**Kick-off: surgical microscope on a mobile floor stand**

Hospitals that do reconstructive microsurgery need a microscope that two surgeons share, face to face, both with a stereo view. The stand is wheeled between theatres, so it can't rely on any one room. We plan 250 a year.

The surgeon places the head by hand, often with one hand and while looking into the eyepieces. Wherever it is let go, it must stay. It must also stay put if the mains fails. Staff stand and pass under the arm.

**Targets**
- Reach from the stand's upright to the head's upright axis: at least 1.5 m
- Height travel of the head: at least 650 mm, with the head staying upright
- Head turn: at least 270° in all; side tilt 40° each way; fore-and-aft tilt 25° one way and 120° the other
- Accessories on the head: up to 6 kg
- Working distance 225 to 550 mm; zoom range at least 5:1; eye spacing 58 to 72 mm
- On the floor: within 1.1 m x 1.1 m, whichever way the wheels point
- Height with the arm lowered: no more than 2.2 m
- Mass: no more than 450 kg
- Stability to IEC 60601-1: no tipping at 10° when folded for transport, nor at 5° in any working position with the accessories on

**Interfaces**
- Mains 230 V through an IEC 60320 C14 inlet; 1250 W for everything on board
- A 24-inch touch screen with a VESA 100 mount, on the stand
- A light source and a video computer travel with the stand; light and picture must reach the head without loose cables in the theatre

The arm works under a sterile drape, and all outer surfaces are wiped down after each operation. Theatre technicians must reach the lamp, the electronics and whatever holds the arm still without taking the arm apart.

**Design reasoning**

**What the arm weighs on its joints**

I start from the masses, because they decide balance, brakes and tipping. My estimates are 31 kg beyond the arm's outer pivot (tip, swivel, cranked arm, head) and 21 kg for the lifting arm. With 1030 mm between its pivots, the level arm asks (31 x 1.03 + 21 x 0.45) x 9.81 = 406 N m. The 6 kg of accessories add 6 x 9.81 x 1.03 = 61 N m. So the lift must balance about 405 to 470 N m, adjustably.

For reach I put a short carrier ahead of the lifting arm: 445 + 95 + 1030 + 110 = 1680 mm from the first upright axis to the head's. Two upright axes let the arm fold beside the tower. One long boom would reach as far, but it couldn't fold.

A straight beam 160 mm deep on pivots 1775 mm high would have its underside at 1.70 m, at face height. I arch it instead, which puts the underside at about 1.88 m in the middle. Two levelling links inside the arch make a parallelogram, so the head stays upright without a motor. From -22 to +20° the lift is 1030 x (sin 22° + sin 20°) = 738 mm.

**Balancing the lift**

A counterweight 450 mm behind the pivot would need 470 / (9.81 x 0.45) = 106 kg, which takes the stand over 450 kg. Two 2400 N gas springs in the shoulder do the same work. Compressed, I expect about 2.75 kN from each; on a lever of 73 to 85 mm that makes 400 to 470 N m, to be measured. An M12 screw shifts the springs' pin along the lever to suit the load. At 60 rpm and 1.75 mm pitch it moves 1.75 mm/s, so the whole change takes about 7 s.

Each side of the arm's root has a 170 N m brake, 340 N m together. If one spring empties, about 235 N m is left to hold. The springs' anchor pin measures their force, so the control can refuse to free a weak lift.

**Brakes that hold without current**

Driving all six axes would put gearboxes between the surgeon's hand and the head. I leave them hand-guided and fit permanent-magnet brakes, which shut when current goes. Green buttons on the grips free them.

The two large upright axes carry no weight in their turning direction, except on a slope. Loaded and with the head tilted outward, the arm has a mass moment of about 104 kg m about axis 1, so 5° asks 104 x 9.81 x sin 5° = 89 N m. Each has a 100 N m brake. The overturning moment is 104 x 9.81 = 1020 N m, and the 60 mm spindle with its 25 mm bore sees 50 MPa from it. Both axes share one spindle design, with two 32012 taper roller bearings.

Side tilt is the hard joint, because the head hangs 378 mm below it. At 45° a rough sum gives (10 x 0.378 + 6 x 0.49 + 10 x 0.2) x 9.81 x sin 45° = 60 N m; my fuller estimate is 64, still to be tested. A brake on the balance motor would hold this through one gear tooth and one shaft, and either could drop the head. So two 50 N m brakes sit on the joint's own shaft. While the axis is free, a 22 N m gear motor balances it: 22 x 54/16 x 0.97 = 72 N m. It works through an 11.6 mm hexagon torsion bar, which gives the controller a spring to regulate against.

Head turn and fore-and-aft tilt have 15 N m brakes. The tilt needs up to about 12 N m by estimate, and a motor-wound torsion spring cancels it when free. All three small joints use the same crossed roller bearing, 35 x 95 x 15.

**Two views from one head**

Focus moves a +125 mm lens through 25 mm behind a fixed -115 mm one. With 27.5 to 52.5 mm between them, the working distance runs from about 190 to 630 mm. Two moving lens groups zoom from 0.4x to 2.5x. A beam splitter on top serves two binocular tubes, one facing each surgeon. In every eyepiece housing a rhomboid prism sets the beam 27 mm aside; swinging the housings changes the eye spacing from 55 to 75 mm. The tubes incline from 10° down to 60° up.

**Keeping it on its feet**

The castors' stems stand 736 mm apart. When the wheels trail inward, their contact line is 368 - 40 = 328 mm from the middle. With the loaded arm straight out behind and the head tilted outward, the centre of mass comes most of the way to that line. That leaves little, so the base is a heavy iron casting, and ten steel plates, 31 kg together, hang in its front pockets.

**Making 250 a year**

This number suits castings with machined seats. Carrier, shoulder yoke and arch are sand cast in A356. The arch has 7 mm walls and a closed box along each side against twist. Smaller housings are investment cast, which gives their thinner walls and pockets. The column is a welded 150 mm square steel tube. The large joints' spindles, the side tilt's shaft and the links' pins are turned from 42CrMo4, and the gears are case hardened. Covers are moulded in flame-retardant PC-ABS, 4 mm thick on the large ones and 2.5 mm on the small. Their walls lean for the tool, and several long ones have slotted screw holes for shrinkage. Brakes, bearings, motors, springs, lenses, castors, screen, computer and light source are bought.

**Cables that turn with the arm**

Harness, supply, light guide and camera cable rise through the column and the hollow spindles. Tied at both ends of a short bore, they would take the whole swing there. Instead they lie free over a long run, at axes 2 and 4 between a clamp and a rubber gland. Axis 2 swings 285° over 0.95 m, or 150°/m each way against a cable rating of 180. Axis 4 uses the arch and the hose loop: 310° over 1.58 m, 98°/m each way.

In the tower, two fans move 160 m³/h, which warms by 13 K in carrying off 700 W. A 500 W supply makes the 24 V.

**Building and opening it**

Base, column and shelves come first, then collar, carrier and shoulder. The arm goes in with its lift brakes on. The gas springs are pinned at their free length, with the arm raised to 27° before its stop pin is in; a hoist then draws it down. The head hangs on next, followed by eyepiece tubes, grips and screen. The cables are laid untwisted with the joints at mid-range. The brakes of the two large upright axes come out through 140 mm hatches. The head's left shell is parted through the tilt axis, so its halves slide off fore and aft.

**Check against the brief**

- Reach: met, 1680 mm with the arm level and 1605 mm at its lowest. Height travel: met, 738 mm.
- Head turn 310°, side tilt 45° each way, fore-and-aft tilt 30° and 135°: met.
- Accessories, 6 kg: the brakes hold them by calculation; to be tested on the first unit.
- Placing with one hand: each grip has its own green buttons, but the force that moves the freed head isn't shown. It has to be worked out and measured.
- Wheeling between theatres: met for load by the usual rule, which counts on only three of the four castors: 400 / 3 = 133 kg for each, rated at 200.
- Working distance, zoom and eye spacing: met by design at 190 to 630 mm, about 6:1 and 55 to 75 mm; the optics are to be tested.
- Floor space: met, 970 mm with the castors' pedals pointing outward.
- Lowered height: met, under 1.94 m at the shoulder hood.
- Passing under the arm: met only with the arm level or raised, with about 1.88 m under its middle. Fully lowered it leaves about 1.67 m, so staff must walk round it. The collar under the carrier must be 200 mm taller, for 1.87 m there and 2.14 m at the hood, with screen and rail left at their height; tipping and the head's lowest working height then need working out again.
- Mass: 350 kg is the specification's estimate, but my sum of the parts is about 400. Both are under 450; to be weighed.
- Tipping: estimated at 20° folded and 5.2° at worst, to be tested. The second margin is thin and rests on the heavier mass; a lighter base would lose it. The castors' stems must stand 50 mm further out on every side, which makes the floor space 1070 mm.
- Mains and screen mount: met, 230 V and VESA 100. Computer, light source and 24 V circuits take at most 250 + 400 + 24 x 17.8 = 1077 W, which leaves 173 of the 1250 W for the supply's losses.
- Staying put without mains: met by calculation, since the brakes of all six axes shut without current; to be tested. On a floor that slopes 5°, the first upright axis has only 11 N m in hand. Heavier lift brakes eat into that, so its brake must be worked out again with them.
- Light and picture: met, their cables run inside the stand and its hoses.
- Access: met for lamp and boards, which lie behind covers. Missed for the lift brakes, which come out only with the arm. They must move outside the yoke's cheeks, onto axles that turn with the arm, where each comes off with the arm in place; the hood gets wider. Cables run through the brakes of the three upright axes, and have to be drawn back before those come out.
- Wiping and drape: the covers' seams aren't sealed; to be tested with disinfectant, as is the drape's fit over arm and hoses. Seams that let liquid in need gaskets.

The lift brakes can't hold the level arm, even without accessories, if both gas springs empty at once, or if a pin they share breaks. Each must hold more than 470 / 2 = 235 N m instead of 170, with a reserve still to be worked out.

Some weak spots stay open. The cables at axis 2 run near their twist rating if the twist spreads unevenly, so they need a life test. A screen turned far to the side stands in the carrier's way near one end of its swing, and gives way on its friction swivel. The swivel's 45° stop must be set closer, until the carrier clears the screen. The hood's tail, 1.66 m up, also meets the 1.70 m high screen there; the taller collar would lift it clear. Large injection moulds are a heavy commitment at 250 a year, and I haven't costed them; that must come before they are ordered.

**An arm that could drop, a stand that could tip**

The model that follows has none of these five changes yet: taller collar, wider castors, moved lift brakes, stronger lift brakes and a closer screen stop. All five hold up its release, and together they must fit into the 50 kg left under the mass limit.

design.py (build123d, millimetres) builds the pieces and their assembly, and ends with product, the parts list, where each made piece names the folder of its shop programs. Its other words: bodies: what moves as one, the first standing still; joins: how the copies of a body hold; joints: a tree, each at 0 in the pose drawn; stops: copies that meet at the end of a range; loops: pins that close a linkage; couples: gears, screws, belts and cables; springs: their two ends; cables: drawn only; order: each copy with the way it comes from, and how far; show: about six seconds of the product at work; along: threaded on before the wire is fixed; beside: lies by the product; yearly: how many are made in a year; spec: the ratings, loads, sizes and flows of such a product; drives: what moves each axis; tools: tool points with their payload; tolerances: datums, sizes and fits that matter, by piece. Part 1 of 8:

FILE: design.py
"""Surgical microscope on a floor stand: six braked, hand-guided axes, three balance drives, motor focus and zoom."""
import math
from functools import cache

from build123d import *


# ---------------------------------------------------------------- skeleton and pose
COLUMN_Y = 70  # axis 1 stands this far behind the middle of the base
CARRIER_L = 445  # axis 1 to axis 2
PIVOT_X, PIVOT_Z = 95, 1775  # axis 3, ahead of axis 2 and above the floor
ARM_L = 1030  # between the arch's pivots
LINK_PIN = (-65, 75)  # the levelling links' pins, from the arch's pivots
TIP_X = 110  # axis 4, ahead of the tip's pivot
SIDE_TILT_Z = -176  # axis 5, below the tip's pivot
HEAD_X, HEAD_Z = 30, -378  # axis 6, from the crossing of axes 4 and 5
CARRIER_ANGLE, ARM_ANGLE, LIFT_ANGLE, HEAD_ANGLE, SCREEN_ANGLE = 30, -34, 15, -45, 22
CARRIER_SWING = (-15, 195)  # from +x
ARM_SWING = 142.5  # each way from the carrier's line
LIFT = (-22, 20)  # from level
HEAD_TURN = 155  # each way from the arm's line
SCREEN_SWING = 45  # each way
SIDE_TILT = (-45, 45)
HEAD_TILT = (-30, 135)  # eyepieces down is positive

# ---------------------------------------------------------------- outer shapes; a corner is (u, v, radius)
WALL, SMALL_WALL, SEAM = 4, 2.5, 0.6  # large covers, small covers, and the gap between two
FILLET, SMALL_FILLET = 2, 1.2  # in their inside corners
JOINT_LINE = (1, 0.5)
BASE_TIP, BASE_WAIST, WAIST_R = (340, 435), (165, 266), 380  # one of the X's eight half sides
DOME_R, DOME_Z, RIM_Z, BUMPER_H = 3800, 241, 206, 20  # the cover's top and rim are parts of spheres with these crowns
SKIRT_Z, TUB_TOP, SKIRT_INSET, BASE_SEAM_X = 40, 200, 10, 205
CASTOR_AT, WELL_AT, WELL_R, WHEEL_D, CASTOR_TRAIL = 368, 562, 182, 125, 40  # against tipping, the stems stand as far out as the covers allow
CASTOR_ANGLES = (10, 10, 0, -40)
TOWER_PLAN = [(0, -218, 1500), (136, -213, 10), (147, -201, 10), (226, -190, 12), (227.6, -130, 0), (229, -18, 0), (228, 20, 30), (138, 190, 40)]
TOWER_BOW = [(215, 35), (505, 8), (850, 0), (1250, 0)]  # height, and how far the front stands back there
TOWER_SEAM_Y, DOOR_Z, CAP_Z, TOWER_TOP, CROWN_X, WING_Z = -18, 505, 1250, 1296, 176, 1264
VENT_Y, VENT_TOP, HOOK_Z, INLET_AT = -75, 1148, 765, (92, 190, 620)
RAIL_D, RAIL_X, RAIL_BACK, RAIL_FRONT, RAIL_R, RAIL_END = 25, 282, (15, 1264.5), (-432, 1158), 50, 125
SCREEN_W, SCREEN_H, SCREEN_T, SCREEN_Z, SCREEN_OUT, POST_Y, TILT_BARREL_Z = 586, 376, 50, 1508, 232, -135, 1450
CARRIER_R, CARRIER_CREASE, CARRIER_RISE = 102, 1444, 62  # the crease's height at axis 1, and its rise to axis 2
CARRIER_TOP = [(-120, 1520), (345, 1600, 400), (580, 1600)]
CARRIER_BOTTOM = [(580, 1414), (100, 1350, 400), (-120, 1350)]
HOOD_SIDE = [(-460, -110, 20), (-365, -120, 30), (-298, -173, 20), (28, -173, 20), (102, -62, 40), (122, -6, 18), (-55, 164, 20), (-290, 150, 700), (-516, 14, 20)]
HOOD_HALF, HOOD_CREASE, MOUTH_HALF = 116, ((115, -5), (-458, -108)), 80
ARCH_ROWS = [  # x, underside, crease, top, half width at the crease
    (-160, -90, 10, 96, 78), (-20, -30, 66, 154, 78), (120, 24, 113, 211, 77), (260, 66, 148, 247, 70), (400, 95, 170, 264, 68),
    (540, 107, 180, 266, 67), (680, 99, 178, 253, 66), (820, 77, 164, 233, 66)]
ARCH_NOSE = [(1075, -58, -50, 132, 66), (1075, 194)]  # the straight end: x, underside, crease, seam, half width; x, top
ARCH_END = [(893, 226), (1064, 22)]  # the slope that ends the arch
UNDER_PLATE = [(492, 104), (598, 104), (600, 111), (490, 111)]  # the plate under the arch's crown, cast on
ARCH_LEAN, ARCH_WALL, NOSE_R, DRUM_R, DRUM_HALF, BACK_R = 17, 7, 30, 112, 72, 150
TIP_R, TIP_Z, TIP_LUG, TONGUE, NECK_R = 64, (-28, 96), 48, 21.9, 55
SWIVEL_X, SWIVEL_TOP, SWIVEL_NOSE_X, CHIN_L = (-69, 52), 80, 168, 24
SWIVEL_SECTION = [(36, -59, 12), (59, -28, 30), (59, SWIVEL_TOP, 5)]
LINK_X, CRANK_X = (-104, -70), (-174, -104)
LINK_OUTLINE = [(-152, -56, 12), (50, -56, 48), (50, 44, 48), (-100, 44, 30)]
CRANK_OUTLINE = [(-58, 62, 10), (-112, 62, 14), (-222, -72, 700), (-296, -217, 30), (-150, -392, 16), (-66, -392, 12), (-66, -338, 30), (-188, -190, 14), (-98, -58, 500)]
TILT_R, TILT_Y, TILT_NOSE_Y = 66, (-64, -131), -242
HEAD_HALF, HEAD_BEVEL_Y, HEAD_SIDE = 62, 40, [(-124, -100, 12), (86, -100, 10), (88, -62, 30), (78, 62, 10), (-134, 62, 14), (-134, -20, 60)]
LEFT_SEAM = [(0, 80), (0, -45), (35, -80), (35, -120)]  # the left shell is parted through axis 6, so its halves slide off fore and aft
BRIDGE_SIDE, BRIDGE_HALF = [(-74, 63, 3), (70, 63, 3), (70, 143, 3), (-45, 143, 3)], 54
TUBE_SIDE, TUBE_HINGE, TUBE_TILT = [(10, -30, 0), (40, -30, 12), (45, -10, 0), (30, 34, 0), (10, 34, 0)], (52, 25), (-10, 60)  # the fixed half of a binocular tube; its hinge; how far it inclines
OCULAR_SIDE, KNOB_HOUSING = [(15, -36, 0), (44, -24, 20), (60, -24, 0), (60, 10, 0), (15, 10, 0)], [(15, 0, 0), (60, 0, 0), (60, 35, 6), (15, 35, 0)]  # the swinging half, from the hinge
TUBE_HALF, TUBE_DRUM, SHROUD_R, KNOB_BARREL, KNOB_Y = 34, (38, 28), 41, (48, 23), 26  # the fixed half's drum has this radius and half width
STEREO_BASE, EYE_SHIFT = 22, 27  # a rhomboid prism sets each beam so far aside
EYE_SPACING, EYE_SPACINGS = 64, (55, 75)  # as set, and its range
GRIP_HEADING, GRIP_ROOT, STALK_HEADING, GRIP_SET = 55, (62, 33, 28), 15, 40  # the left one is its mirror image; both are turned up on their clamps
GRIP_ROWS = [(25, 20, 15), (3, 5, 19), (-20, 0, 20), (-44, -14, 18.5), (-70, -10, 16), (-96, -3, 15.5), (-121, 2, 15), (-146, 6, 14)]  # height, back, half width
GRIP_ENDS, GRIP_PARTING, GRIP_FRONT_T = [(-30, -134), (30, -143), (60, -138), (60, 17), (30, 22), (-30, 13)], 30, 10
FOOT_PANEL_SIDE, FOOT_PANEL_HALF = [(-220, 0, 8), (220, 0, 6), (225, 28, 10), (-110, 62, 100), (-235, 92, 12)], 115

# ---------------------------------------------------------------- what the covers hide
DECK_Z, DECK_INSET, BASE_RIB, PAD_Z = (152, 184), 22, 32, 187
CASTOR_BOSS, CASTOR_ROOM = (42, 22), 10  # a boss's diameter below and above; the skirt's opening runs on so far at each leg, for boss and spanner
BALLAST, BALLAST_AT, BALLAST_PLATES, BALLAST_HOLES, REAR_RIM = (166, 120, 20), (110, -130), 5, (-50, 50), 18  # a stack hangs in each of the base's front pockets
BALLAST_SUNK = 10.5  # the counterbore for a bolt's head
COLUMN_W, COLUMN_WALL, PLATE_T, HEAD_PLATE_Z = 150, 6, 20, 1252
SHEET_T, SHELF_Z, SHELF_FRONT = 3, (330, 640, 930), -148
STRIP_T, VENT_X, VENT_SPAN = 5, 223.9, (-106, -12)
FAN, FAN_HOLES, FAN_X, FAN_Z, FAN_SEAT, GRILLE = (120, 116, 25), 105, 61, 1040, 3, (7, 10)  # size, throat and thickness; the seat's height on the rear panel; a slot's width, and their pitch
RAIL_FOOT = (20, 70, 26)  # thick, long, high
COLLAR_R, COLLAR_TOP, SPINDLE_Z = 95, 1346, (1312, 1620)  # where the two spindles' flanges seat
BOSS_R, BOSS_FLAT, BOSS_Z, CUP_AT, TAPER = 70, 67.5, (18, 113), (41, 77), (60, 95, 23)  # along a spindle; bearing 32012
BIG_BRAKE, BIG_ARMATURE_T = (64, 135, 28), 7  # bore, diameter, length with its shim
BRAKE_GAP, SHIM_T = 0.2, 0.5  # the shim under each magnet is chosen to give this gap
HUB_Z, HUB_BORE, KEY = (122, 156), 45, (14, 9, 28)  # the key is fitted without play
SPINDLE_PILOT, CLOCKING, LEAD_IN, DOWEL_IN = (42, 3), 8, 0.8, 8  # the stop pin stands so far out behind the flange; a dowel so deep in each piece
BIG_STOP_R, BIG_STOP_D = 57, 12
CUP_PRESS, RING_PRESS = 0.05, 0.012  # the seats of taper cups and of ball bearings are so much under their rings; shoulders or snap rings hold them
BEAM_SIDE = [(40, 1362, 6), (110, 1366, 40), (368, 1482, 8), (368, 1511, 4), (405, 1511, 6), (405, 1588, 6), (345, 1588, 40), (96, 1482, 8), (82, 1421, 16), (40, 1421, 6)]
BEAM_HALF, BEAM_WALL, BEAM_WINDOWS = 58, 8, ((150, 1445), (290, 1505))
YOKE_SIDE = [(8, -155, 10), (68, -50, 40), (74, 29, 50), (-50, 117, 24), (-200, 15, 100), (-474, -8, 14), (-474, -55, 30), (-453, -96, 14), (-360, -102, 60), (-215, -155, 20)]
CHEEK_Y, YOKE_FLOOR, SPRING_ANCHOR, PIN_WINDOW, PIN_SEAT_Y = (81, 98), -135, (-425, -52), 22, 92
AXLE_FLANGE, AXLE_SPIGOT, AXLE_Y = (118, 6), 88, (80, 90)  # the flange's diameter and thickness; where the magnet's seat and the flange's lie
LIFT_BRAKE, LIFT_GAP = (64, 160, 28), 0.3  # one on each side of the arch
HUB_SIDE = [(-120, 6, 12), (-114, 77, 50), (-40, 121, 40), (60, 112, 60), (232, 73, 0), (232, 63, 0), (100, 21, 0), (85, -54, 0), (57, -91, 0), (12, -92, 8), (6, -56, 8), (-46, -52, 30)]
HUB_Y, RECESS_R, DRUM_SPAN, NOSE_PAD_Y = (30, AXLE_Y[0] - LIFT_BRAKE[2] - LIFT_GAP - BIG_ARMATURE_T), LIFT_BRAKE[1] / 2 + 2, (-58, 50), TIP_LUG + 1
CELL_X, CELL_Y, CELL_WALL, CELL_WINDOWS = (228, 925), 34, ARCH_WALL, ((300, 120), (440, 146), (580, 152), (720, 141), (860, 112))  # a closed box along each side of the arch
ROOT_BEARING, TIP_BEARING = (20, 27, 42, 12), (15, 20.4, 32, 9)  # 6004 and 6002: bore, inner ring, outside, width
SNAP_RING, BEARING_PROUD = (46.3, 1.1), 2  # a root bearing's snap ring lies on its hub's face, so both seats are one bore right through
LINK_Y, LINK_PIN_D, LINK_STAYS = (22, 28), 16, ((450, 112), (750, 101))
LINK_SIDE = [(-15, -22, 14), (250, 42, 900), (600, 86, 1200), (905, 48, 200), (1036, -24, 14), (1055, 5, 14), (900, 114, 250), (560, 166, 1200), (250, 118, 900), (-22, 10, 14)]
LINK_WINDOWS = [  # slots along the link's middle: the width, and the centres of the two ends
    (28, (100, 32), (175, 55)), (48, (230, 72), (290, 85)), (52, (352, 94), (412, 103)), (52, (488, 110), (568, 114)), (50, (632, 113), (712, 107)), (44, (786, 98), (850, 89)), (26, (902, 76), (945, 55))]
SCREW_X, SLIDE_Z, SLIDE_TRAVEL, SLIDE_H, SLIDE_PIN_X, TRACK_X, FRAME_TOP, FRAME_HALF = 2, -76, 12, 28, -15, 14, -12, 28.5
MOTOR_PLATE_T, THRUST = 6, (12, 26, 4)  # needle thrust bearing AXK 1226 with its washers
GAS_Y, GAS_L, GAS_STROKE, GAS_TUBE = 17, 450, 100, 290
FRAME_DOWELS, ROOF_POSTS = ((27, -36), (27, -76)), ((260, 70, 158), (540, 110, 187), (800, 85, 175))
RING, WEB_Z, GEAR_Z, MAGNET_Z, PLATE_Z = (35, 95, 15), 25, (26, 36), 41.2, (61, 67)  # along a small joint, from its bearing's outer face
JOINT_PLATE_T, FRICTION_M = PLATE_Z[1] - PLATE_Z[0], 6
SMALL_BRAKE, PLATE_RIB, JOINT_PLATE_R, SMALL_STOP_R, SMALL_STOP_D = (36, 75), (9, 11), 55, 32.5, 8  # a rib under each of the plate's screws: its depth and width
MODULE, GEAR_TEETH, PINION_TEETH, BACKLASH = 1.5, 56, 16, 0.1
BALANCER_X = MODULE * (GEAR_TEETH + PINION_TEETH) / 2
SPRING_Z, SPRING_R, LEG_R = (44, 78), 11.5, 11.2
TILT_SPRING, LEG_ANGLE = (5, 4), 235  # wire and coils: 25 long when solid; the angle of the legs' holes
BALANCE_MOTOR_Z, BALANCE_MOTOR_L, SLEEVE_SEAT_D = 104, 70, 36
BALANCE_MOTOR_D, MOTOR_PILOT, MOTOR_SHAFT, DRIVER_BEARING = 38, 20, (12, 23), (20, 23.8, 32, 7)  # bearing 6804
SIDE_BRAKE, SIDE_ARMATURE = (56, 110, 21.8), (74, 6)  # two stand back to back on axis 5: bore, diameter, length with its shim; an armature's bore and thickness
SIDE_PLATE_Z, SIDE_HUB_Z, SIDE_GEAR_Z, GEAR_PLATE_Z = (62, 68), (72, 101), (102, 112), (113, 121)  # along axis 5, from its bearing's outer face
SIDE_FLANGE_R, SIDE_SEAT_D, SIDE_KEY, SIDE_TEETH, SIDE_PINION_ANGLE = 49, 30, (8, 7, 20), 54, 20
SIDE_MOTOR, SIDE_SHAFT_L, BAR_FLATS, BAR_Z = (47, 110, 28), 19, 11.6, (3.5, 148)  # the motor's diameter, length and pilot; the torsion bar, ground from 12 mm hexagon
LENS_X, LAMP_X, CHASSIS_X, CHASSIS_Y, CHASSIS_Z, CHASSIS_WALL, SHELF, PORT_Z = 35, 50, (-120, 68), (-40, 40), (-91, 55), 8, (-46, -40), 63
ZOOM_Z, RETURN_Z, ZOOM_RIBS, CARRIAGE_T, BRIDGE_AXIS_Z = -22, 31, ((-80, -74), (-4, 2)), 12, 105
FOCUS_RODS, FOCUS_SCREW, ROD_POST_Z = ((12, -27), (25, 31)), (12, 28), (-6, 4)  # x, y: the rod beside the screw guides, and ends in a post
ZOOM_RODS, ZOOM_SCREWS, ZOOM_GAP = ((30, -20), (-30, -20), (0, -33)), ((30, -9), (-30, -9)), 1  # y, z: a guide for each carriage, and one that keeps both from turning; the gap between them at 1 x
ROD_D, GUIDE_BUSH = 4, (4.02, 7, 23)
BRAKE_BOARD, MOTOR_BOARD, OPTICS_BOARD, GRIP_BOARD, BOARD_T = (150, 90), (100, 52), (76, 97), (48, 22), 1.6
CABLE_D = {"harness": 7, "power 1": 5, "power 2": 5, "light guide": 5, "camera": 3}  # the bundle that runs up the arm
YOKE_LAY = {"harness": polar(5, 180), "power 1": polar(6.5, 285), "power 2": polar(6.5, 355), "light guide": polar(6.5, 65), "camera": polar(7.5, 115)}  # each cable's hole in the gland of axis 2
STEM_LAY = {"harness": (4, -2), "power 2": (-4, -4), "light guide": (4, 6), "camera": (-2, 3)}  # and in that of axis 4
GLAND_L, GLAND_SQUEEZE, GLAND_COLLAR = 15, 1, 2  # a gland is so much wider than its hole, which shuts it on the cables
SERVICE_TURN = [(0, 0, 1442), (-38, -56, 1419), (-102, -32, 1397), (-102, 74, 1403), (72, 74, 1426), (72, -76, 1434), (-55, -76, 1436)]  # the corners of the bundle's loose turn under axis 2, from that axis

# ---------------------------------------------------------------- drawing aids
X, Y, Z = Vector(1, 0, 0), Vector(0, 1, 0), Vector(0, 0, 1)
CUT, COMMON = Mode.SUBTRACT, Mode.INTERSECT


def level(z):
    return Plane.XY.offset(z)


def side(y):
    """The plane at y, with u = x and v = z."""
    return Plane.XZ.offset(-y)


def across(x):
    """The plane at x, with u = y and v = z."""
    return Plane.YZ.offset(x)


def polar(r, angle):
    return r * math.cos(math.radians(angle)), r * math.sin(math.radians(angle))


def outline(corners, plane=Plane.XY, inset=0.0):
    """A polygon with rounded corners, drawn in by inset."""
    spots = [Vector(c[0], c[1]) for c in corners]
    hand = math.copysign(1, sum(a.cross(b).Z for a, b in zip(spots, spots[1:] + spots[:1])))
    bends = []
    for k, corner in enumerate(corners):
        come, go = (spots[k] - spots[k - 1]).normalized(), (spots[(k + 1) % len(spots)] - spots[k]).normalized()
        turn = math.atan2(come.cross(go).Z, come.dot(go))
        inward = Z.cross(come + go).normalized() * hand
        spot = spots[k] + inward * (inset / math.cos(turn / 2))
        r = corner[2] if len(corner) > 2 else 0
        r = r and max(r - inset * hand * math.copysign(1, turn), 1.0)
        reach, sag = r * math.tan(abs(turn) / 2), r / math.cos(turn / 2) - r
        bends.append((spot - come * reach, spot + inward * (sag * hand * math.copysign(1, turn)), spot + go * reach))
    edges = []
    for (a, middle, b), following in zip(bends, bends[1:] + bends[:1]):
        if (a - b).length > 1e-6:
            edges.append(Edge.make_three_point_arc(a, middle, b))
        if (b - following[0]).length > 1e-6:
            edges.append(Edge.make_line(b, following[0]))
    return plane * Face(Wire(edges))


def both_sides(half):
    """A whole outline from its half at u >= 0."""
    return half + [(-c[0], *c[1:]) for c in reversed(half) if c[0]]


def stack(*faces, smooth=False):
    """The solid through a row of sections."""
    return Solid.make_loft([face.outer_wire() for face in faces], ruled=not smooth)


def slab(corners, plane, a, b, inset=0.0, draft=0.0):
    """An outline drawn from plane(a) to plane(b), narrowing by the draft."""
    first = outline(corners, plane(a), inset)
    if draft:
        return stack(first, outline(corners, plane(b), inset + abs(b - a) * math.tan(math.radians(draft))))
    return Solid.extrude(first, plane(b).origin - plane(a).origin)


def hollow(corners, plane, floor, mouth, inset=0.0, r=2):
    """A cast pocket, rounded where its walls meet its floor."""
    with BuildPart() as room:
        add(slab(corners, plane, floor, mouth, inset))
        fillet(room.faces().sort_by(Axis((0, 0, 0), plane(mouth).origin - plane(floor).origin))[0].edges(), r)
    return room.part


def split_slab(corners, half, inset=0.0, draft=1.5):
    """A side outline, drawn to both sides of y = 0 with draft."""
    edge = inset + half * math.tan(math.radians(draft))
    return stack(outline(corners, side(-half), edge), outline(corners, side(0), inset), outline(corners, side(half), edge))


def block(x, y, z):
    """A box between pairs of coordinates."""
    return Solid.make_box(abs(x[1] - x[0]), abs(y[1] - y[0]), abs(z[1] - z[0]), Plane((min(x), min(y), min(z))))


def rod(d, a, b, end_d=None):
    """A round bar, or a cone, from point a to point b."""
    way = Vector(b) - Vector(a)
    start = Plane(origin=a, z_dir=way)
    return Solid.make_cone(d / 2, end_d / 2, way.length, start) if end_d else Solid.make_cylinder(d / 2, way.length, start)


def turned(profile):
    """The solid of revolution about z of corners (radius, z)."""
    return Solid.revolve(outline(profile, Plane.XZ), 360, Axis.Z)


def solid_of(profile):
    """A turned piece without a bore."""
    return turned([(0, profile[0][1]), *profile, (0, profile[-1][1])])


def beyond(point, normal, inset=0.0, size=1500):
    """All that lies outside a facet."""
    facet = Plane(origin=point, z_dir=normal).offset(-inset)
    return Solid.make_cylinder(size, size, facet)


def creases(part, least=8):
    """The edges at which the faces meet at more than this angle."""
    sharp = []
    for edge in part.edges():
        faces = [face for face in part.faces() if any(edge.is_same(e) for e in face.edges())]
        if len(faces) == 2 and faces[0].normal_at(edge @ 0.5).get_angle(faces[1].normal_at(edge @ 0.5)) > least:
            sharp.append(edge)
    return sharp


def inside_corners(part, least=35):
    """The edges at which two walls meet in a hollow corner of more than this angle."""
    beside, corners = {}, []
    for face in part.faces():
        for edge in face.edges():
            beside.setdefault(edge, []).append(face)
    for edge, faces in beside.items():
        a, b = (face.normal_at(edge @ 0.5) for face in (faces[0], faces[-1]))
        if a.get_angle(b) > least and part.solid().is_inside(edge @ 0.5 + (a - b).normalized() * 0.1):
            corners.append(edge)
    return corners


def tube(inner, outer, z0, z1):
    return turned([(inner / 2, z0), (outer / 2, z0), (outer / 2, z1), (inner / 2, z1)])


def upright(d, x, y, z0, z1, end_d=None):
    return rod(d, (x, y, z0), (x, y, z1), end_d)


def crosswise(d, x, z, y0, y1, end_d=None):
    return rod(d, (x, y0, z), (x, y1, z), end_d)


def arc_slot(r, width, start, end, z0, z1):
    """A round-ended slot about z, between the angles of its ends' centres."""
    with BuildPart() as slot:
        with BuildSketch(level(z0)):
            SlotArc(Edge.make_circle(r, start_angle=start, end_angle=end), width)
        extrude(amount=z1 - z0)
    return slot.part


def stop_slot(r, pin, start, end, z0, z1):
    """The slot, 1 wider than its pin, whose ends stop the pin at these angles."""
    short = math.degrees(0.5 / r)
    return arc_slot(r, pin + 1, start + short, end - short, z0, z1)


def at(x, y, z, way=Z):
    """A place whose z points along way, out of the work."""
    return Location(Plane(origin=(x, y, z), z_dir=way))


def circle_of(r, angles, z, way=Z):
    return [at(*polar(r, a), z, way) for a in angles]


def corners_of(xs, ys):
    return [(x, y) for x in xs for y in ys]


def teeth(count):
    """A spur gear's outline, with a tooth on +x."""
    pitch_r = MODULE * count / 2
    base, tip, root = pitch_r * math.cos(math.radians(20)), pitch_r + MODULE, pitch_r - 1.25 * MODULE
    involute = lambda r: math.degrees(math.tan(math.acos(min(base / r, 1))) - math.acos(min(base / r, 1)))
    half = lambda r: math.degrees((math.pi * MODULE / 2 - BACKLASH) / 2 / pitch_r) + involute(pitch_r) - involute(r)
    low = max(base, root)
    edges = []
    for k in range(count):
        spot = lambda r, s, k=k: Vector(*polar(r, 360 * k / count + s * half(r)))
        for s in (-1, 1):
            edges.append(Edge.make_three_point_arc(spot(low, s), spot((low + tip) / 2, s), spot(tip, s)))
            if low > root:
                edges.append(Edge.make_line(spot(root, s), spot(low, s)))
        edges += [Edge.make_three_point_arc(spot(tip, -1), spot(tip, 0), spot(tip, 1)), Edge.make_line(spot(root, 1), spot(root, -1, k + 1))]
    return Face(Wire(edges))


# ---------------------------------------------------------------- screws
PITCH = {2.5: 0.45, 3: 0.5, 4: 0.7, 5: 0.8, 6: 1, 8: 1.25, 10: 1.5, 12: 1.75, 16: 2}
CLEARANCE = {2.9: 3.4, 3: 3.4, 4: 4.5, 5: 5.5, 5.5: 6.6, 6: 6.6, 8: 9, 10: 11, 12: 13.5}
CAP_HEAD = {3: (5.5, 2.5), 4: (7, 3), 5: (8.5, 4), 6: (10, 5), 8: (13, 6), 10: (16, 8), 12: (18, 10)}  # diameter, key
CAP, SUNK, BUTTON, GRUB, TAPPING = "ISO4762", "ISO10642", "ISO7380", "ISO4026", "TAPPING"


@cache
def make_screw(kind, m, length):
    r = m / 2
    head = {CAP: lambda: [(r, 0), (CAP_HEAD[m][0] / 2, 0), (CAP_HEAD[m][0] / 2, m), (0, m)], SUNK: lambda: [(r, -0.62 * m), (1.12 * m, 0), (0, 0)],
            BUTTON: lambda: [(r, 0), (0.95 * m, 0), (0.95 * m, 0.1 * m), (0.45 * m, 0.55 * m), (0, 0.55 * m)], GRUB: lambda: [(r, 0), (0, 0)],
            TAPPING: lambda: [(r, 0), (0.95 * m, 0), (0.95 * m, 0.5 * m), (0.6 * m, 0.8 * m), (0, 0.8 * m)]}[kind]()
    with BuildPart() as screw:
        add(turned([(0, -length), (0.4 * m, -length), (r, 0.1 * m - length), *head]))
        with BuildSketch(level(head[-1][1])):
            RegularPolygon(CAP_HEAD[m][1] / 2 if kind == CAP else 0.28 * m, 6, major_radius=False)
        extrude(amount=-0.45 * m, mode=CUT)
    return screw.part


def drilled(place, d, depth):
    """A hole that ends in the drill's point."""
    return place * turned([(0, 0), (d / 2, 0), (d / 2, -depth), (0, -depth - 0.3 * d)])


def threaded(place, m, start, end):
    """A blind tapped hole between two depths under a place, with the drill going on below."""
    core = (m - PITCH[m]) / 2
    return place * turned([(0, -start), (m / 2, -start), (m / 2, -end), (core, -end), (core, -end - 2.5 * PITCH[m]), (0, -end - 2.5 * PITCH[m])])


def lead_in(place, d):
    """The chamfer at a bore's mouth."""
    return place * upright(d - 1, 0, 0, -LEAD_IN - 0.5, 0.2, d + 2 * LEAD_IN + 0.4)


def slot_hole(place, d, run, depth):
    """A hole under a place, drawn out by half of run each way."""
    with BuildPart() as slot:
        with BuildSketch(Plane(place.position, x_dir=run, z_dir=Plane(place).z_dir)):
            SlotCenterToCenter(run.length, d)
        extrude(amount=-depth)
    return slot.part


def dowel_seats(places, d):
    """In the piece under the places, which holds its dowels by a press."""
    return [drilled(place, d - 0.02, DOWEL_IN + 1) for place in places]


def dowel_holes(places, d):
    """In the piece over the places, which slips onto the dowels."""
    return [drilled(place * UPSIDE_DOWN, d + 0.03, DOWEL_IN + 1) for place in places]


class Screws:
    """A set of like screws. grip is the thickness that they clamp; the same places give the holes and the screws.
    slots: for each screw, the way and the length by which its hole is drawn out, where a long moulding's shrinkage scatters."""

    def __init__(self, kind, m, length, grip, places, slots=None):
        self.kind, self.m, self.length, self.grip, self.places = kind, m, length, grip, places
        self.slots = slots or [Vector()] * len(places)
        self.bought = {"bought": f"{kind} {'' if kind == TAPPING else 'M'}{m}x{length}"}

    def seen_from(self, frame):
        return Screws(self.kind, self.m, self.length, self.grip, [frame * place for place in self.places])

    def holes(self, sunk=0):
        """Clearance holes, with a countersink, or a counterbore that deep."""
        r = CLEARANCE[self.m] / 2
        mouth = [(r, 0), (0, 0)]
        if self.kind == SUNK:
            mouth = [(r, r - 1.12 * self.m), (1.12 * self.m + 0.3, 0.3), (0, 0.3)]
        elif sunk:
            wide = CAP_HEAD[self.m][0] / 2 + 0.5
            mouth = [(r, 0), (wide, 0), (wide, sunk), (0, sunk)]
        hole = turned([(0, -self.grip - 0.3), (r, -self.grip - 0.3), *mouth])
        return [slot_hole(place, 2 * r, run, self.grip + 0.3) if run.length else place * hole for place, run in zip(self.places, self.slots)]

    def taps(self, through=0):
        """Tapped holes: blind, or through a wall that thick."""
        if through:
            return [place * upright(self.m, 0, 0, 0.3 - self.grip, -self.grip - through - 0.3) for place in self.places]
        return [threaded(place, self.m, self.grip - 0.3, self.length + 2 * PITCH[self.m]) for place in self.places]

    def pilots(self):
        """Core holes for screws that cut their own thread."""
        return [place * upright(round(0.8 * self.m, 1), 0, 0, -self.grip, -self.length - 2, round(0.8 * self.m, 1) - 0.025 * (self.length + 2 - self.grip)) for place in self.places]

    def threads(self, depth):
        """The tapped holes of a bought unit, for its entry in product."""
        return [{"male": False, "d": self.m, "pitch": PITCH[self.m], "from": list((p * Pos(0, 0, -self.grip)).position), "to": list((p * Pos(0, 0, -self.grip - depth)).position)} for p in self.places]

    def wells(self, height, t=0.0):
        """The cones of a cover that reach in to the screws' seats: t = 0 outside, t = grip the room for head and driver."""
        radii = [1.1 * self.m + self.grip - t + 0.5 + run.length / 2 for run in self.slots]
        cone = lambda r: turned([(0, t - self.grip), (r, t - self.grip, self.grip / 4 * (t == self.grip)), (r + 0.025 * height, height), (0, height)])
        return [place * cone(r) for place, r in zip(self.places, radii)]

    def placed(self, *frames):
        return [frame * place * make_screw(self.kind, self.m, self.length) for frame in frames or [Pos()] for place in self.places]


# ---------------------------------------------------------------- the links' frames
UPSIDE_DOWN, HALF_TURN = Rot(180, 0, 0), Rot(0, 0, 180)
CARRIER = Pos(0, COLUMN_Y, 0) * Rot(0, 0, CARRIER_ANGLE)
SHOULDER = Pos((CARRIER * Pos(CARRIER_L, 0, PIVOT_Z)).position) * Rot(0, 0, ARM_ANGLE) * Pos(PIVOT_X, 0, 0)
ARCH = SHOULDER * Rot(0, -LIFT_ANGLE, 0)
LINKS = SHOULDER * Pos(LINK_PIN[0], 0, LINK_PIN[1]) * Rot(0, -LIFT_ANGLE, 0)
TIP = ARCH * Pos(ARM_L, 0, 0) * Rot(0, LIFT_ANGLE, 0)
SWIVEL = TIP * Pos(TIP_X, 0, SIDE_TILT_Z) * Rot(0, 0, HEAD_ANGLE - ARM_ANGLE)
HEAD = SWIVEL * Pos(HEAD_X, 0, HEAD_Z)
SCREEN = Pos(0, POST_Y, 0) * Rot(0, 0, SCREEN_ANGLE)
FOOT_PANEL = Pos(2010, -1115, 0) * Rot(0, 0, -100)
CASTORS = [Pos(x * CASTOR_AT, y * CASTOR_AT, 0) * Rot(0, 0, a) for (x, y), a in zip(((-1, -1), (1, -1), (1, 1), (-1, 1)), CASTOR_ANGLES)]

# The large joints: z runs from a spindle's flange into the carrier.
BOSSES = [Pos(0, 0, SPINDLE_Z[0]) * HALF_TURN, Pos(CARRIER_L, 0, SPINDLE_Z[1]) * UPSIDE_DOWN]  # in the carrier; +x is the middle of the stop slot
SPINDLE_2 = Pos(-PIVOT_X, 0, SPINDLE_Z[1] - PIVOT_Z) * UPSIDE_DOWN  # in the shoulder
SPINDLES = [Pos(0, COLUMN_Y, SPINDLE_Z[0]) * Rot(0, 0, sum(CARRIER_SWING) / 2 + 180), SHOULDER * SPINDLE_2]
ARMATURE_Z = BOSS_Z[1] + BIG_BRAKE[2] + BRAKE_GAP
HUB_FACES = [Location(Plane((0, s * HUB_Y[1], 0), x_dir=X, z_dir=Y * s)) for s in (1, -1)]
AXLES = [Location(Plane((0, s * AXLE_Y[1], 0), x_dir=X, z_dir=Y * s)) for s in (1, -1)]  # z runs out from the flange's seat
MAGNET_SEAT, READER_SEAT = AXLE_Y[0] - AXLE_Y[1], AXLE_Y[0] - AXLE_Y[1] - 4
SLIDE_PIN = (Rot(0, -LIFT_ANGLE, 0) * Pos(SLIDE_PIN_X, 0, SLIDE_Z)).position
GAS_LINE = SLIDE_PIN - Vector(SPRING_ANCHOR[0], 0, SPRING_ANCHOR[1])
GAS = SHOULDER * Location(Plane((SPRING_ANCHOR[0], 0, SPRING_ANCHOR[1]), x_dir=GAS_LINE, z_dir=Y))
LIFT_MOTOR = Pos(SCREW_X, 0, FRAME_TOP + MOTOR_PLATE_T) * UPSIDE_DOWN

# The small joints: z runs from the bearing's outer face into the housing, and the stop pin lies on -x.
JOINT_4 = Pos(TIP_X, 0, TIP_Z[0])  # in the tip
STEM = Pos(0, 0, TIP_Z[0] - SIDE_TILT_Z)  # its turning side, in the swivel
JOINT_5 = Location(Plane((SWIVEL_X[0], 0, 0), x_dir=Z, z_dir=X))  # in the swivel
JOINT_6 = Location(Plane((0, TILT_Y[0], 0), x_dir=-X, z_dir=-Y))  # in the head's frame
SIDE_AXIS, TILT_AXIS = SWIVEL * JOINT_5, HEAD * JOINT_6
FIXED_SIDES, TURNING_SIDES = [TIP * JOINT_4, SIDE_AXIS, TILT_AXIS], [SWIVEL * STEM, SIDE_AXIS, TILT_AXIS]
SIDE_MAGNETS = [Pos(0, 0, SIDE_PLATE_Z[0]) * UPSIDE_DOWN, Pos(0, 0, SIDE_PLATE_Z[1]) * Rot(0, 0, 45)]  # z runs out from their plate
SIDE_ARMATURES = [magnet * Pos(0, 0, SIDE_BRAKE[2] + BRAKE_GAP + SIDE_ARMATURE[1]) * UPSIDE_DOWN for magnet in SIDE_MAGNETS]  # z runs out from their flanges
SIDE_CENTRES = polar(MODULE * (SIDE_TEETH + PINION_TEETH) / 2, SIDE_PINION_ANGLE)
SIDE_PINION, SIDE_MOTOR_AT = Pos(*SIDE_CENTRES, 0) * Rot(0, 0, SIDE_PINION_ANGLE + 180 / PINION_TEETH), Pos(*SIDE_CENTRES, GEAR_PLATE_Z[1]) * UPSIDE_DOWN
BALANCER = Pos(BALANCER_X, 0, 0) * Rot(0, 0, 180 / PINION_TEETH)
BALANCE_MOTOR = Pos(BALANCER_X, 0, BALANCE_MOTOR_Z) * UPSIDE_DOWN

# On the head.
REAR_PORT = Vector(BRIDGE_SIDE[0][0] + BRIDGE_SIDE[3][0], 0, BRIDGE_SIDE[0][1] + BRIDGE_SIDE[3][1]) / 2
REAR_SLOPE = math.degrees(math.atan2(BRIDGE_SIDE[3][0] - BRIDGE_SIDE[0][0], BRIDGE_SIDE[3][1] - BRIDGE_SIDE[0][1]))
PORTS = [Pos(BRIDGE_SIDE[1][0], 0, BRIDGE_AXIS_Z), Pos(REAR_PORT) * HALF_TURN * Rot(0, -REAR_SLOPE, 0)]  # x runs out along a binocular tube
TUBES = [HEAD * port for port in PORTS]
HINGE = Pos(TUBE_HINGE[0], 0, TUBE_HINGE[1])
OCULARS, TUBE_END = [tube * HINGE for tube in TUBES], OCULAR_SIDE[2][0]
SPACING_AXIS = Location(Plane((KNOB_BARREL[0], 0, KNOB_BARREL[1]), x_dir=X, z_dir=Y))  # on the swinging half
CHANNELS = (-STEREO_BASE / 2, STEREO_BASE / 2)
EYE_SWING, *EYE_RANGE = (math.degrees(math.acos((spacing - STEREO_BASE) / 2 / EYE_SHIFT)) for spacing in (EYE_SPACING, *EYE_SPACINGS[::-1]))  # down from level
TRUNNIONS = [Location(Plane((TUBE_END, y, 0), x_dir=Y, z_dir=X)) for y in CHANNELS]  # on the swinging half; z runs out along a beam
EYES = [ocular * trunnion * Rot(0, 0, s * (90 - EYE_SWING) - 90) for ocular in OCULARS for trunnion, s in zip(TRUNNIONS, (-1, 1))]  # x points to the eyepiece
EYE_BODIES, OCULAR_BODIES = [f"eyepiece {k}" for k in (1, 2, 3, 4)], ["ocular 1", "ocular 2"]
TRUNNION_L, COVER_Z, PRISM_DEPTH, SOCKET_DEPTH, EYE_Z = 16, (0.2, 4), 17.2, 20.5, 44  # along a beam, from the tube's end
GRIP_ARM_L, GRIP_ARM_START, STALK_OUT = 138, 26, 50
GRIP_ROOTS = [Pos(GRIP_ROOT[0], s * GRIP_ROOT[1], GRIP_ROOT[2]) * Rot(0, 0, s * GRIP_HEADING) for s in (1, -1)]  # x runs out along a grip's arm
ARM_END = Pos(GRIP_ARM_START + GRIP_ARM_L, 0, 0) * Rot(0, 0, STALK_HEADING - GRIP_HEADING)
CLAMPS = [HEAD * root * Rot(-s * GRIP_SET, 0, 0) for root, s in zip(GRIP_ROOTS, (1, -1))]
GRIP_ARMS = [CLAMPS[0], CLAMPS[1] * UPSIDE_DOWN]
STALKS = [GRIP_ARMS[0] * ARM_END, GRIP_ARMS[1] * ARM_END * UPSIDE_DOWN]
GRIPS = [stalk * Pos(STALK_OUT + 8, 0, 0) for stalk in STALKS]
FOCUS_Z, ZOOM_X = (CHASSIS_Z[0] + CHASSIS_WALL + SHELF[0]) / 2, (ZOOM_RIBS[0][1] + ZOOM_RIBS[1][0]) / 2
LENS_MOTORS = [at(*FOCUS_SCREW, SHELF[0], -Z), *[at(ZOOM_RIBS[0][1], *screw, X) for screw in ZOOM_SCREWS]]

# The boards' undersides.
SHELVES = [Pos(0, 0, z) for z in SHELF_Z]
BRAKE_BOARD_AT, SPACER_H = Pos(112, -90, 6), 6  # on a shelf
YOKE_BOARD = Location(Plane((-275, -CHEEK_Y[0] + SPACER_H, -62), x_dir=X, z_dir=Y))
CRANK_BOARD = Location(Plane((CRANK_X[1] - 8 - SPACER_H, -181, -118), x_dir=(0, -0.55, -0.835), z_dir=-X))
HEAD_BOARD = Location(Plane((-39, CHASSIS_Y[1] + SPACER_H, 1.5), x_dir=X, z_dir=Y))
GRIP_BOARD_AT = Location(Plane((GRIP_PARTING - 2, 0, -90), x_dir=Z, z_dir=-X))  # in a grip
# The middles of their plugs; a list has one for each channel.
BRAKE_PLUGS = {"supply": (-67, 0), "harness": (-10, 38), "computer": (55, 38), "fans": [(-56, -38), (-46, -38)], "brakes": [(4, -6), (14, -6)], "power": [(5, -18), (5, -30)]}
MOTOR_PLUGS = {"power": (-35.6, 19), "in": (-43, 0), "out": (43, 0), "motor": [(-27, 20.5), (-35.8, -21.5)], "motor encoder": [(-16, 22), (-24.5, -22)], "joint encoder": [(-4.5, 22), (-13, -22)],
               "brake": [(6, 21.5), (-2.5, -21.5)], "second brake": [(15, 21.5), (6.5, -21.5)]}
OPTICS_PLUGS = {"harness": (-32.5, 22), "grips": [(34.5, -32), (34.5, -18)], "camera": (34.5, -7), "iris": (34.5, 26.45), "motors": [(34.5, 15), (-34.5, 6), (-34.5, -7)],
                "homes": [(34.5, 36), (34.5, 3), (-34.5, -18)], "knobs": [(20, 45), (8, 45)]}  # all are entered from the side, so their leads lie flat under the shell
GRIP_PLUGS = {"head": (-12, 0), "keys": [(9, 7.5), (9, -7.5)], "buttons": (9, 0)}

# ---------------------------------------------------------------- what is screwed to what, each set in its link's or joint's frame
# Every screw in metal above the tower, and each castor's stem, goes in with thread locker.
FOOT_BOLTS = Screws(CAP, 12, 40, PLATE_T, [at(x, COLUMN_Y + y, PAD_Z + PLATE_T) for x, y in corners_of((-96, 0, 96), (-96, 0, 96)) if x or y])
BALLAST_PLACES = [at(s * BALLAST_AT[0], BALLAST_AT[1], DECK_Z[0] - BALLAST[2] * k) for k in range(1, BALLAST_PLATES + 1) for s in (1, -1)]
BALLAST_BOLTS = Screws(CAP, 10, 110, BALLAST_PLATES * BALLAST[2] - BALLAST_SUNK, [place * at(x, 0, BALLAST_SUNK, -Z) for place in BALLAST_PLACES[-2:] for x in BALLAST_HOLES])
BALLAST_SEATS = Screws(CAP, 10, 110, BALLAST[2] - BALLAST_SUNK, [at(x, 0, BALLAST_SUNK, -Z) for x in BALLAST_HOLES])  # in one plate
SIDE_COVER_SCREWS = Screws(TAPPING, 5.5, 45, DECK_Z[1] - DECK_Z[0], [at(x, s * y, DECK_Z[0], -Z) for x, y in ((218, 185), (312, 312)) for s in (-1, 1)])
MIDDLE_COVER_SCREWS = Screws(TAPPING, 5.5, 45, DECK_Z[1] - DECK_Z[0], [at(s * x, y, DECK_Z[0], -Z) for x, y in ((135, -196), (180, -60)) for s in (-1, 1)])
SKIRT_WASHER = (6.4, 12, 1.6)
SKIRT_ANGLES = range(45, 360, 90)
SKIRT_SCREWS = Screws(BUTTON, 6, 20, WALL + SKIRT_WASHER[2], circle_of(345, SKIRT_ANGLES, SKIRT_Z - SKIRT_WASHER[2], -Z), [Vector(*polar(2, a)) for a in SKIRT_ANGLES])  # radial slots keep it centred
COLUMN_FRONT = COLUMN_Y - COLUMN_W / 2
SHELF_SCREWS = Screws(BUTTON, 6, 10, SHEET_T, [at(x, COLUMN_FRONT - SHEET_T, 48, -Y) for x in (-45, 45)])
VENT_SCREWS = Screws(BUTTON, 3, 10, STRIP_T, [at(s * VENT_X, y, -15, X * s) for s in (1, -1) for y in (-60, -34)])
FAN_AT = [Location(Plane((s * FAN_X, TOWER_PLAN[-1][1] - WALL - FAN_SEAT, FAN_Z), x_dir=X, z_dir=-Y)) for s in (1, -1)]  # z runs into the tower
FAN_SCREWS = Screws(TAPPING, 5.5, 16, WALL + FAN_SEAT, [at(x * FAN_HOLES / 2, y * FAN_HOLES / 2, -WALL - FAN_SEAT, -Z) for x, y in corners_of((-1, 1), (-1, 1))])
PANEL_X = VENT_X + WALL + 0.2
LOWER_PANEL_SCREWS = Screws(SUNK, 4, 10, WALL + 0.2, [at(s * PANEL_X, -92, z, X * s) for s in (1, -1) for z in (275, 470)])
UPPER_PANEL_SCREWS = Screws(SUNK, 4, 10, WALL + 0.2, [at(s * PANEL_X, -92, z, X * s) for s in (1, -1) for z in (545, 860, 1190)])
REAR_PANEL_SCREWS = Screws(BUTTON, 5, 12, WALL, [at(x, COLUMN_Y + COLUMN_W / 2 + WALL, z, Y) for x, z in corners_of((-45, 45), (340, 1140))], [Z * 3, Vector()] * 2)  # the upper pair places it
SUPPLY_SCREWS = Screws(BUTTON, 4, 8, SHEET_T, [at(x, y, -SHEET_T, -Z) for x, y in corners_of((-170, -20), (-105, -55))])
UNIT_SCREWS = Screws(BUTTON, 4, 8, SHEET_T, [at(x, y, -SHEET_T, -Z) for x, y in corners_of((-170, 150), (-105, -55))])
EARTH, LOCK_WASHER_T, LUG_T = Location(Plane((COLUMN_W / 2, 100, 560), x_dir=Z, z_dir=X)), 0.6, 0.8
EARTH_SCREW = Screws(CAP, 5, 8, LOCK_WASHER_T + LUG_T, [EARTH * Pos(0, 0, LOCK_WASHER_T + LUG_T)])
INLET = Location(Plane(INLET_AT, x_dir=X, z_dir=Y))
INLET_SCREWS = Screws(TAPPING, 2.9, 9.5, 3, [INLET * at(x, 0, 3) for x in (-20, 20)])
CONNECTORS, CONNECTOR_HOLE = Location(Plane((-INLET_AT[0], *INLET_AT[1:]), x_dir=X, z_dir=Y)), ((-15, 15), (-50, 50))
BRAKE_BOARD_SCREWS = Screws(CAP, 3, 12, BOARD_T + SPACER_H, [at(x * (BRAKE_BOARD[0] / 2 - 5), y * (BRAKE_BOARD[1] / 2 - 5), BOARD_T) for x, y in corners_of((-1, 1), (-1, 1))])
MOTOR_BOARD_SCREWS = Screws(CAP, 3, 12, BOARD_T + SPACER_H, [at(x * (MOTOR_BOARD[0] / 2 - 4), y * (MOTOR_BOARD[1] / 2 - 4), BOARD_T) for x, y in corners_of((-1, 1), (-1, 1))])
OPTICS_BOARD_SCREWS = Screws(CAP, 3, 12, BOARD_T + SPACER_H, [at(x * (OPTICS_BOARD[0] / 2 - 4), y * (OPTICS_BOARD[1] / 2 - 4), BOARD_T) for x, y in corners_of((-1, 1), (-1, 1))])

RAIL_FEET = [Pos(s * (RAIL_END - RAIL_FOOT[0] / 2), RAIL_BACK[0], HEAD_PLATE_Z) for s in (1, -1)]
RAIL_SCREWS = Screws(CAP, 8, 40, RAIL_FOOT[2], [at(0, y, RAIL_FOOT[2]) for y in (-24, 24)])
POST_SCREWS = Screws(CAP, 6, 20, 8, [Pos(0, POST_Y, 0) * p for p in circle_of(23, (90, 210, 330), HEAD_PLATE_Z + 8)])
CAP_SCREWS = Screws(BUTTON, 5, 12, WALL, [at(x, -65, HEAD_PLATE_Z + WALL) for x in (-80, 80)])
COLLAR_BOLTS = Screws(CAP, 8, 100, 85, [Pos(0, COLUMN_Y, 0) * p for p in circle_of(84.5, (22.5 + 45 * k for k in range(8)), HEAD_PLATE_Z + 85)])
MOUNT_SCREW = Screws(GRUB, 6, 12, 0, [at(0, 27, 1345, Y)])
VESA_SCREWS = Screws(CAP, 4, 12, 5, [at(x, SCREEN_T + 35 - SCREEN_OUT, SCREEN_Z + z, Y) for x, z in corners_of((-50, 50), (-50, 50))])  # VESA 100
SPINDLE_BOLTS = Screws(CAP, 10, 35, 20, circle_of(46, range(30, 360, 60), -20, -Z))
BIG_MAGNET_SCREWS = Screws(CAP, 6, 30, 20, circle_of(58, (0, 120, 240), 20))  # from the magnet's back
BIG_ARMATURE_SCREWS = Screws(SUNK, 5, 14, BIG_ARMATURE_T, circle_of(42, (0, 120, 240), BIG_ARMATURE_T))  # from the armature's back
ON_HUB = Pos(0, 0, ARMATURE_Z + BIG_ARMATURE_T) * UPSIDE_DOWN
CARRIER_TOP_SCREWS = Screws(BUTTON, 5, 12, WALL, [at(130, 0, 1520 + WALL), at(290, 0, 1572 + WALL)])
CARRIER_BOTTOM_SCREWS = Screws(BUTTON, 5, 12, WALL, [at(170, 0, 1380 - WALL, -Z), at(320, 0, 1440 - WALL, -Z)])
AXLE_SCREWS = Screws(SUNK, 6, 16, AXLE_FLANGE[1], circle_of(51, (30, 90, 150, 210, 270, 325), AXLE_FLANGE[1]))  # unevenly spaced, so the flange goes on one way only
LIFT_MAGNET_SCREWS = Screws(SUNK, 6, 25, AXLE_FLANGE[1] - MAGNET_SEAT + SHIM_T, circle_of(38, range(0, 360, 60), AXLE_FLANGE[1]))
LIFT_ARMATURE_SCREWS = Screws(SUNK, 6, 16, BIG_ARMATURE_T, circle_of(44, (0, 120, 240), BIG_ARMATURE_T))
RING_SCREWS = Screws(SUNK, 3, 12, 6, circle_of(26.5, (60, 180, 300), 6))
READER_SCREWS = Screws(SUNK, 3, 25, AXLE_FLANGE[1] - READER_SEAT, circle_of(24, (150, 210), AXLE_FLANGE[1]))
READER_LEAD = (-24, 0)
HOOD_SPOTS = [Vector(x, 0, z) for x, z in ((0, -115), (-140, 10), (-375, -52))]  # the middle one places the hood; the others' slots point to it
HOOD_SCREWS = [Screws(BUTTON, 5, 12, WALL, [at(p.X, s * (CHEEK_Y[1] + WALL), p.Z, Y * s) for p in HOOD_SPOTS], [(p - HOOD_SPOTS[1]) / 200 for p in HOOD_SPOTS]) for s in (1, -1)]
FRAME_SCREWS = Screws(GRUB, 6, 16, 0, [at(27, s * (FRAME_HALF + 16), -56, Y * s) for s in (1, -1)])  # they centre the frame on its dowels, clear of the cast walls
MOTOR_PLATE_SCREWS = Screws(CAP, 4, 12, MOTOR_PLATE_T, [at(x, y, FRAME_TOP + MOTOR_PLATE_T) for x, y in corners_of((-9, 30), (-23, 23))])
LIFT_MOTOR_SCREWS = Screws(SUNK, 3, 12, MOTOR_PLATE_T, circle_of(14, range(45, 360, 90), MOTOR_PLATE_T))  # from the motor's face
LEAD_SCREW_GRUB = Screws(GRUB, 4, 8, 0, [at(SCREW_X + 11, 0, FRAME_TOP - 10, X)])
ROOF_SCREWS = Screws(BUTTON, 5, 12, WALL, [at(x, 0, z + WALL) for x, _, z in ROOF_POSTS], [X * 1.5, Vector(), X * 1.5])  # the middle one places it
OUTER_RING_SCREWS = Screws(CAP, 4, 20, 10.5, circle_of(41.5, (22.5 + 45 * k for k in range(8)), 4.5, -Z))
INNER_RING_SCREWS = Screws(CAP, 4, 35, 27.5, circle_of(22.5, (22.5 + 45 * k for k in range(8)), 27.5))
SMALL_ARMATURE_SCREWS = Screws(SUNK, 3, 10, 5, circle_of(32.5, (0, 120, 240), GEAR_Z[1] + 5))
SMALL_MAGNET_SCREWS = Screws(SUNK, 3, 12, JOINT_PLATE_T + SHIM_T, circle_of(23, (60, 180, 300), PLATE_Z[1]))
TIP_AXLE_SCREW = Screws(CAP, 6, 30, 20.5, [at(0, 0, 11.5)])
ENCODER_SCREWS = Screws(SUNK, 3, 12, JOINT_PLATE_T, circle_of(12.5, (90, 270), PLATE_Z[1]))
PLATE_SCREWS_R, PLATE_SCREW_ANGLES = 49, (80, 180, 280)
PLATE_SCREWS = Screws(SUNK, 4, 12, JOINT_PLATE_T, circle_of(PLATE_SCREWS_R, PLATE_SCREW_ANGLES, PLATE_Z[1]))
BALANCE_MOTOR_SCREWS = Screws(CAP, 3, 10, 4, circle_of(13, range(30, 360, 60), 4))  # from the motor's face
DRIVER_GRUB = Screws(GRUB, 4, 8, 0, [at(BALANCER_X + 15.5, 0, SPRING_Z[1] + 7, X)])  # on the motor's key
SIDE_MAGNET_SCREWS = Screws(CAP, 5, 20, 14.5, circle_of(35, range(0, 360, 90), 14.5))  # from the magnet's back
SIDE_ARMATURE_SCREWS = Screws(SUNK, 5, 10, SIDE_ARMATURE[1], circle_of(43, (0, 120, 240), SIDE_ARMATURE[1]))
SIDE_PLATE_SCREWS = Screws(CAP, 5, 16, SIDE_PLATE_Z[1] - SIDE_PLATE_Z[0], [at(x, s * y, SIDE_PLATE_Z[1]) for x, y in ((46, 48), (63.5, 21)) for s in (1, -1)])
GEAR_PLATE_T = GEAR_PLATE_Z[1] - GEAR_PLATE_Z[0]
GEAR_PLATE_SCREWS = Screws(CAP, 5, 16, 3, [at(65, s * 49.5, GEAR_PLATE_Z[0] + 3) for s in (1, -1)])
SIDE_MOTOR_SCREWS = Screws(SUNK, 4, 16, GEAR_PLATE_T, circle_of(19.5, range(55, 360, 90), GEAR_PLATE_T))  # from the motor's face
SIDE_READER_R, SIDE_READER_SPAN = 59, (-28, -12)
SIDE_READER_SCREWS = Screws(SUNK, 3, 14, GEAR_PLATE_T, circle_of(SIDE_READER_R, SIDE_READER_SPAN, GEAR_PLATE_Z[1]))
SHAFT_GRUB = Screws(GRUB, 5, 10, 0, [at(BAR_FLATS / 2 + 10, 0, 10, X)])  # this and the next take up the play of the torsion bar's ends
GEAR_GRUB = Screws(GRUB, 4, 4, 0, [at(BAR_FLATS / 2 + 4, 0, BAR_Z[1] - 3.5, X)])
PINION_HUB_R = 10  # under the teeth's root, so the hob runs out
PINION_GRUB = Screws(GRUB, 4, 4, 0, [at(0, PINION_HUB_R, SIDE_GEAR_Z[1] + 3.5, Y)])  # on the motor's shaft, beside its key
TIP_CAP_SCREWS = Screws(BUTTON, 4, 10, SMALL_WALL, [at(28, y, TIP_Z[1] + SMALL_WALL) for y in (-28, 28)])
STEM_SCREWS = Screws(CAP, 5, 16, 8, circle_of(41, range(45, 360, 90), SWIVEL_TOP + 8))
NECK_SCREWS = Screws(BUTTON, 3, 10, SMALL_WALL, [at(28.5 + SMALL_WALL, 0, 134, X)])
SWIVEL_NOSE_SCREWS = Screws(BUTTON, 3, 8, SMALL_WALL, [at(61, y, SWIVEL_TOP - 0.6) for y in (-28, 16)])
CRANK_BOLTS = Screws(CAP, 8, 25, 8, [at(CRANK_X[1] - 8, y, z, -X) for y, z in ((-94, 24), (-104, -10), (-128, -38))])
TILT_BOLTS = Screws(CAP, 6, 20, 8, [at(CRANK_X[1] - 8, y, z, -X) for y, z in corners_of((-84, -114), (-352, -376))])
LID_SCREWS = Screws(SUNK, 3, 10, 3, [at(CRANK_X[0], y, z, -X) for y, z in ((-108, 53), (-104, -50), (-281, -214), (-193, -190), (-147, -382))])
TILT_NOSE_SCREWS = Screws(BUTTON, 3, 8, SMALL_WALL, [at(-102, TILT_Y[1] - 9, s * 42.75, Z * s) for s in (1, -1)])
SHELL_SCREWS = [Screws(BUTTON, 3, 10, SMALL_WALL, [at(x, s * (CHASSIS_Y[1] + SMALL_WALL + CHASSIS_WALL * (s < 0)), z, Y * s) for x, z in spots])  # right, left rear, left front; none lies behind the tilt housing
                for s, spots in ((1, ((-110, -76), (-110, 46), (46, -43))), (-1, ((-110, -76), (-100, 52), (-20, -86.5))), (-1, ((46, -86.5), (54, 48))))]
OBJECTIVE_SCREWS = Screws(CAP, 3, 25, 19, [Pos(LENS_X, 0, 0) * p for p in circle_of(30, (90, 210, 330), CHASSIS_Z[0] - 19, -Z)])
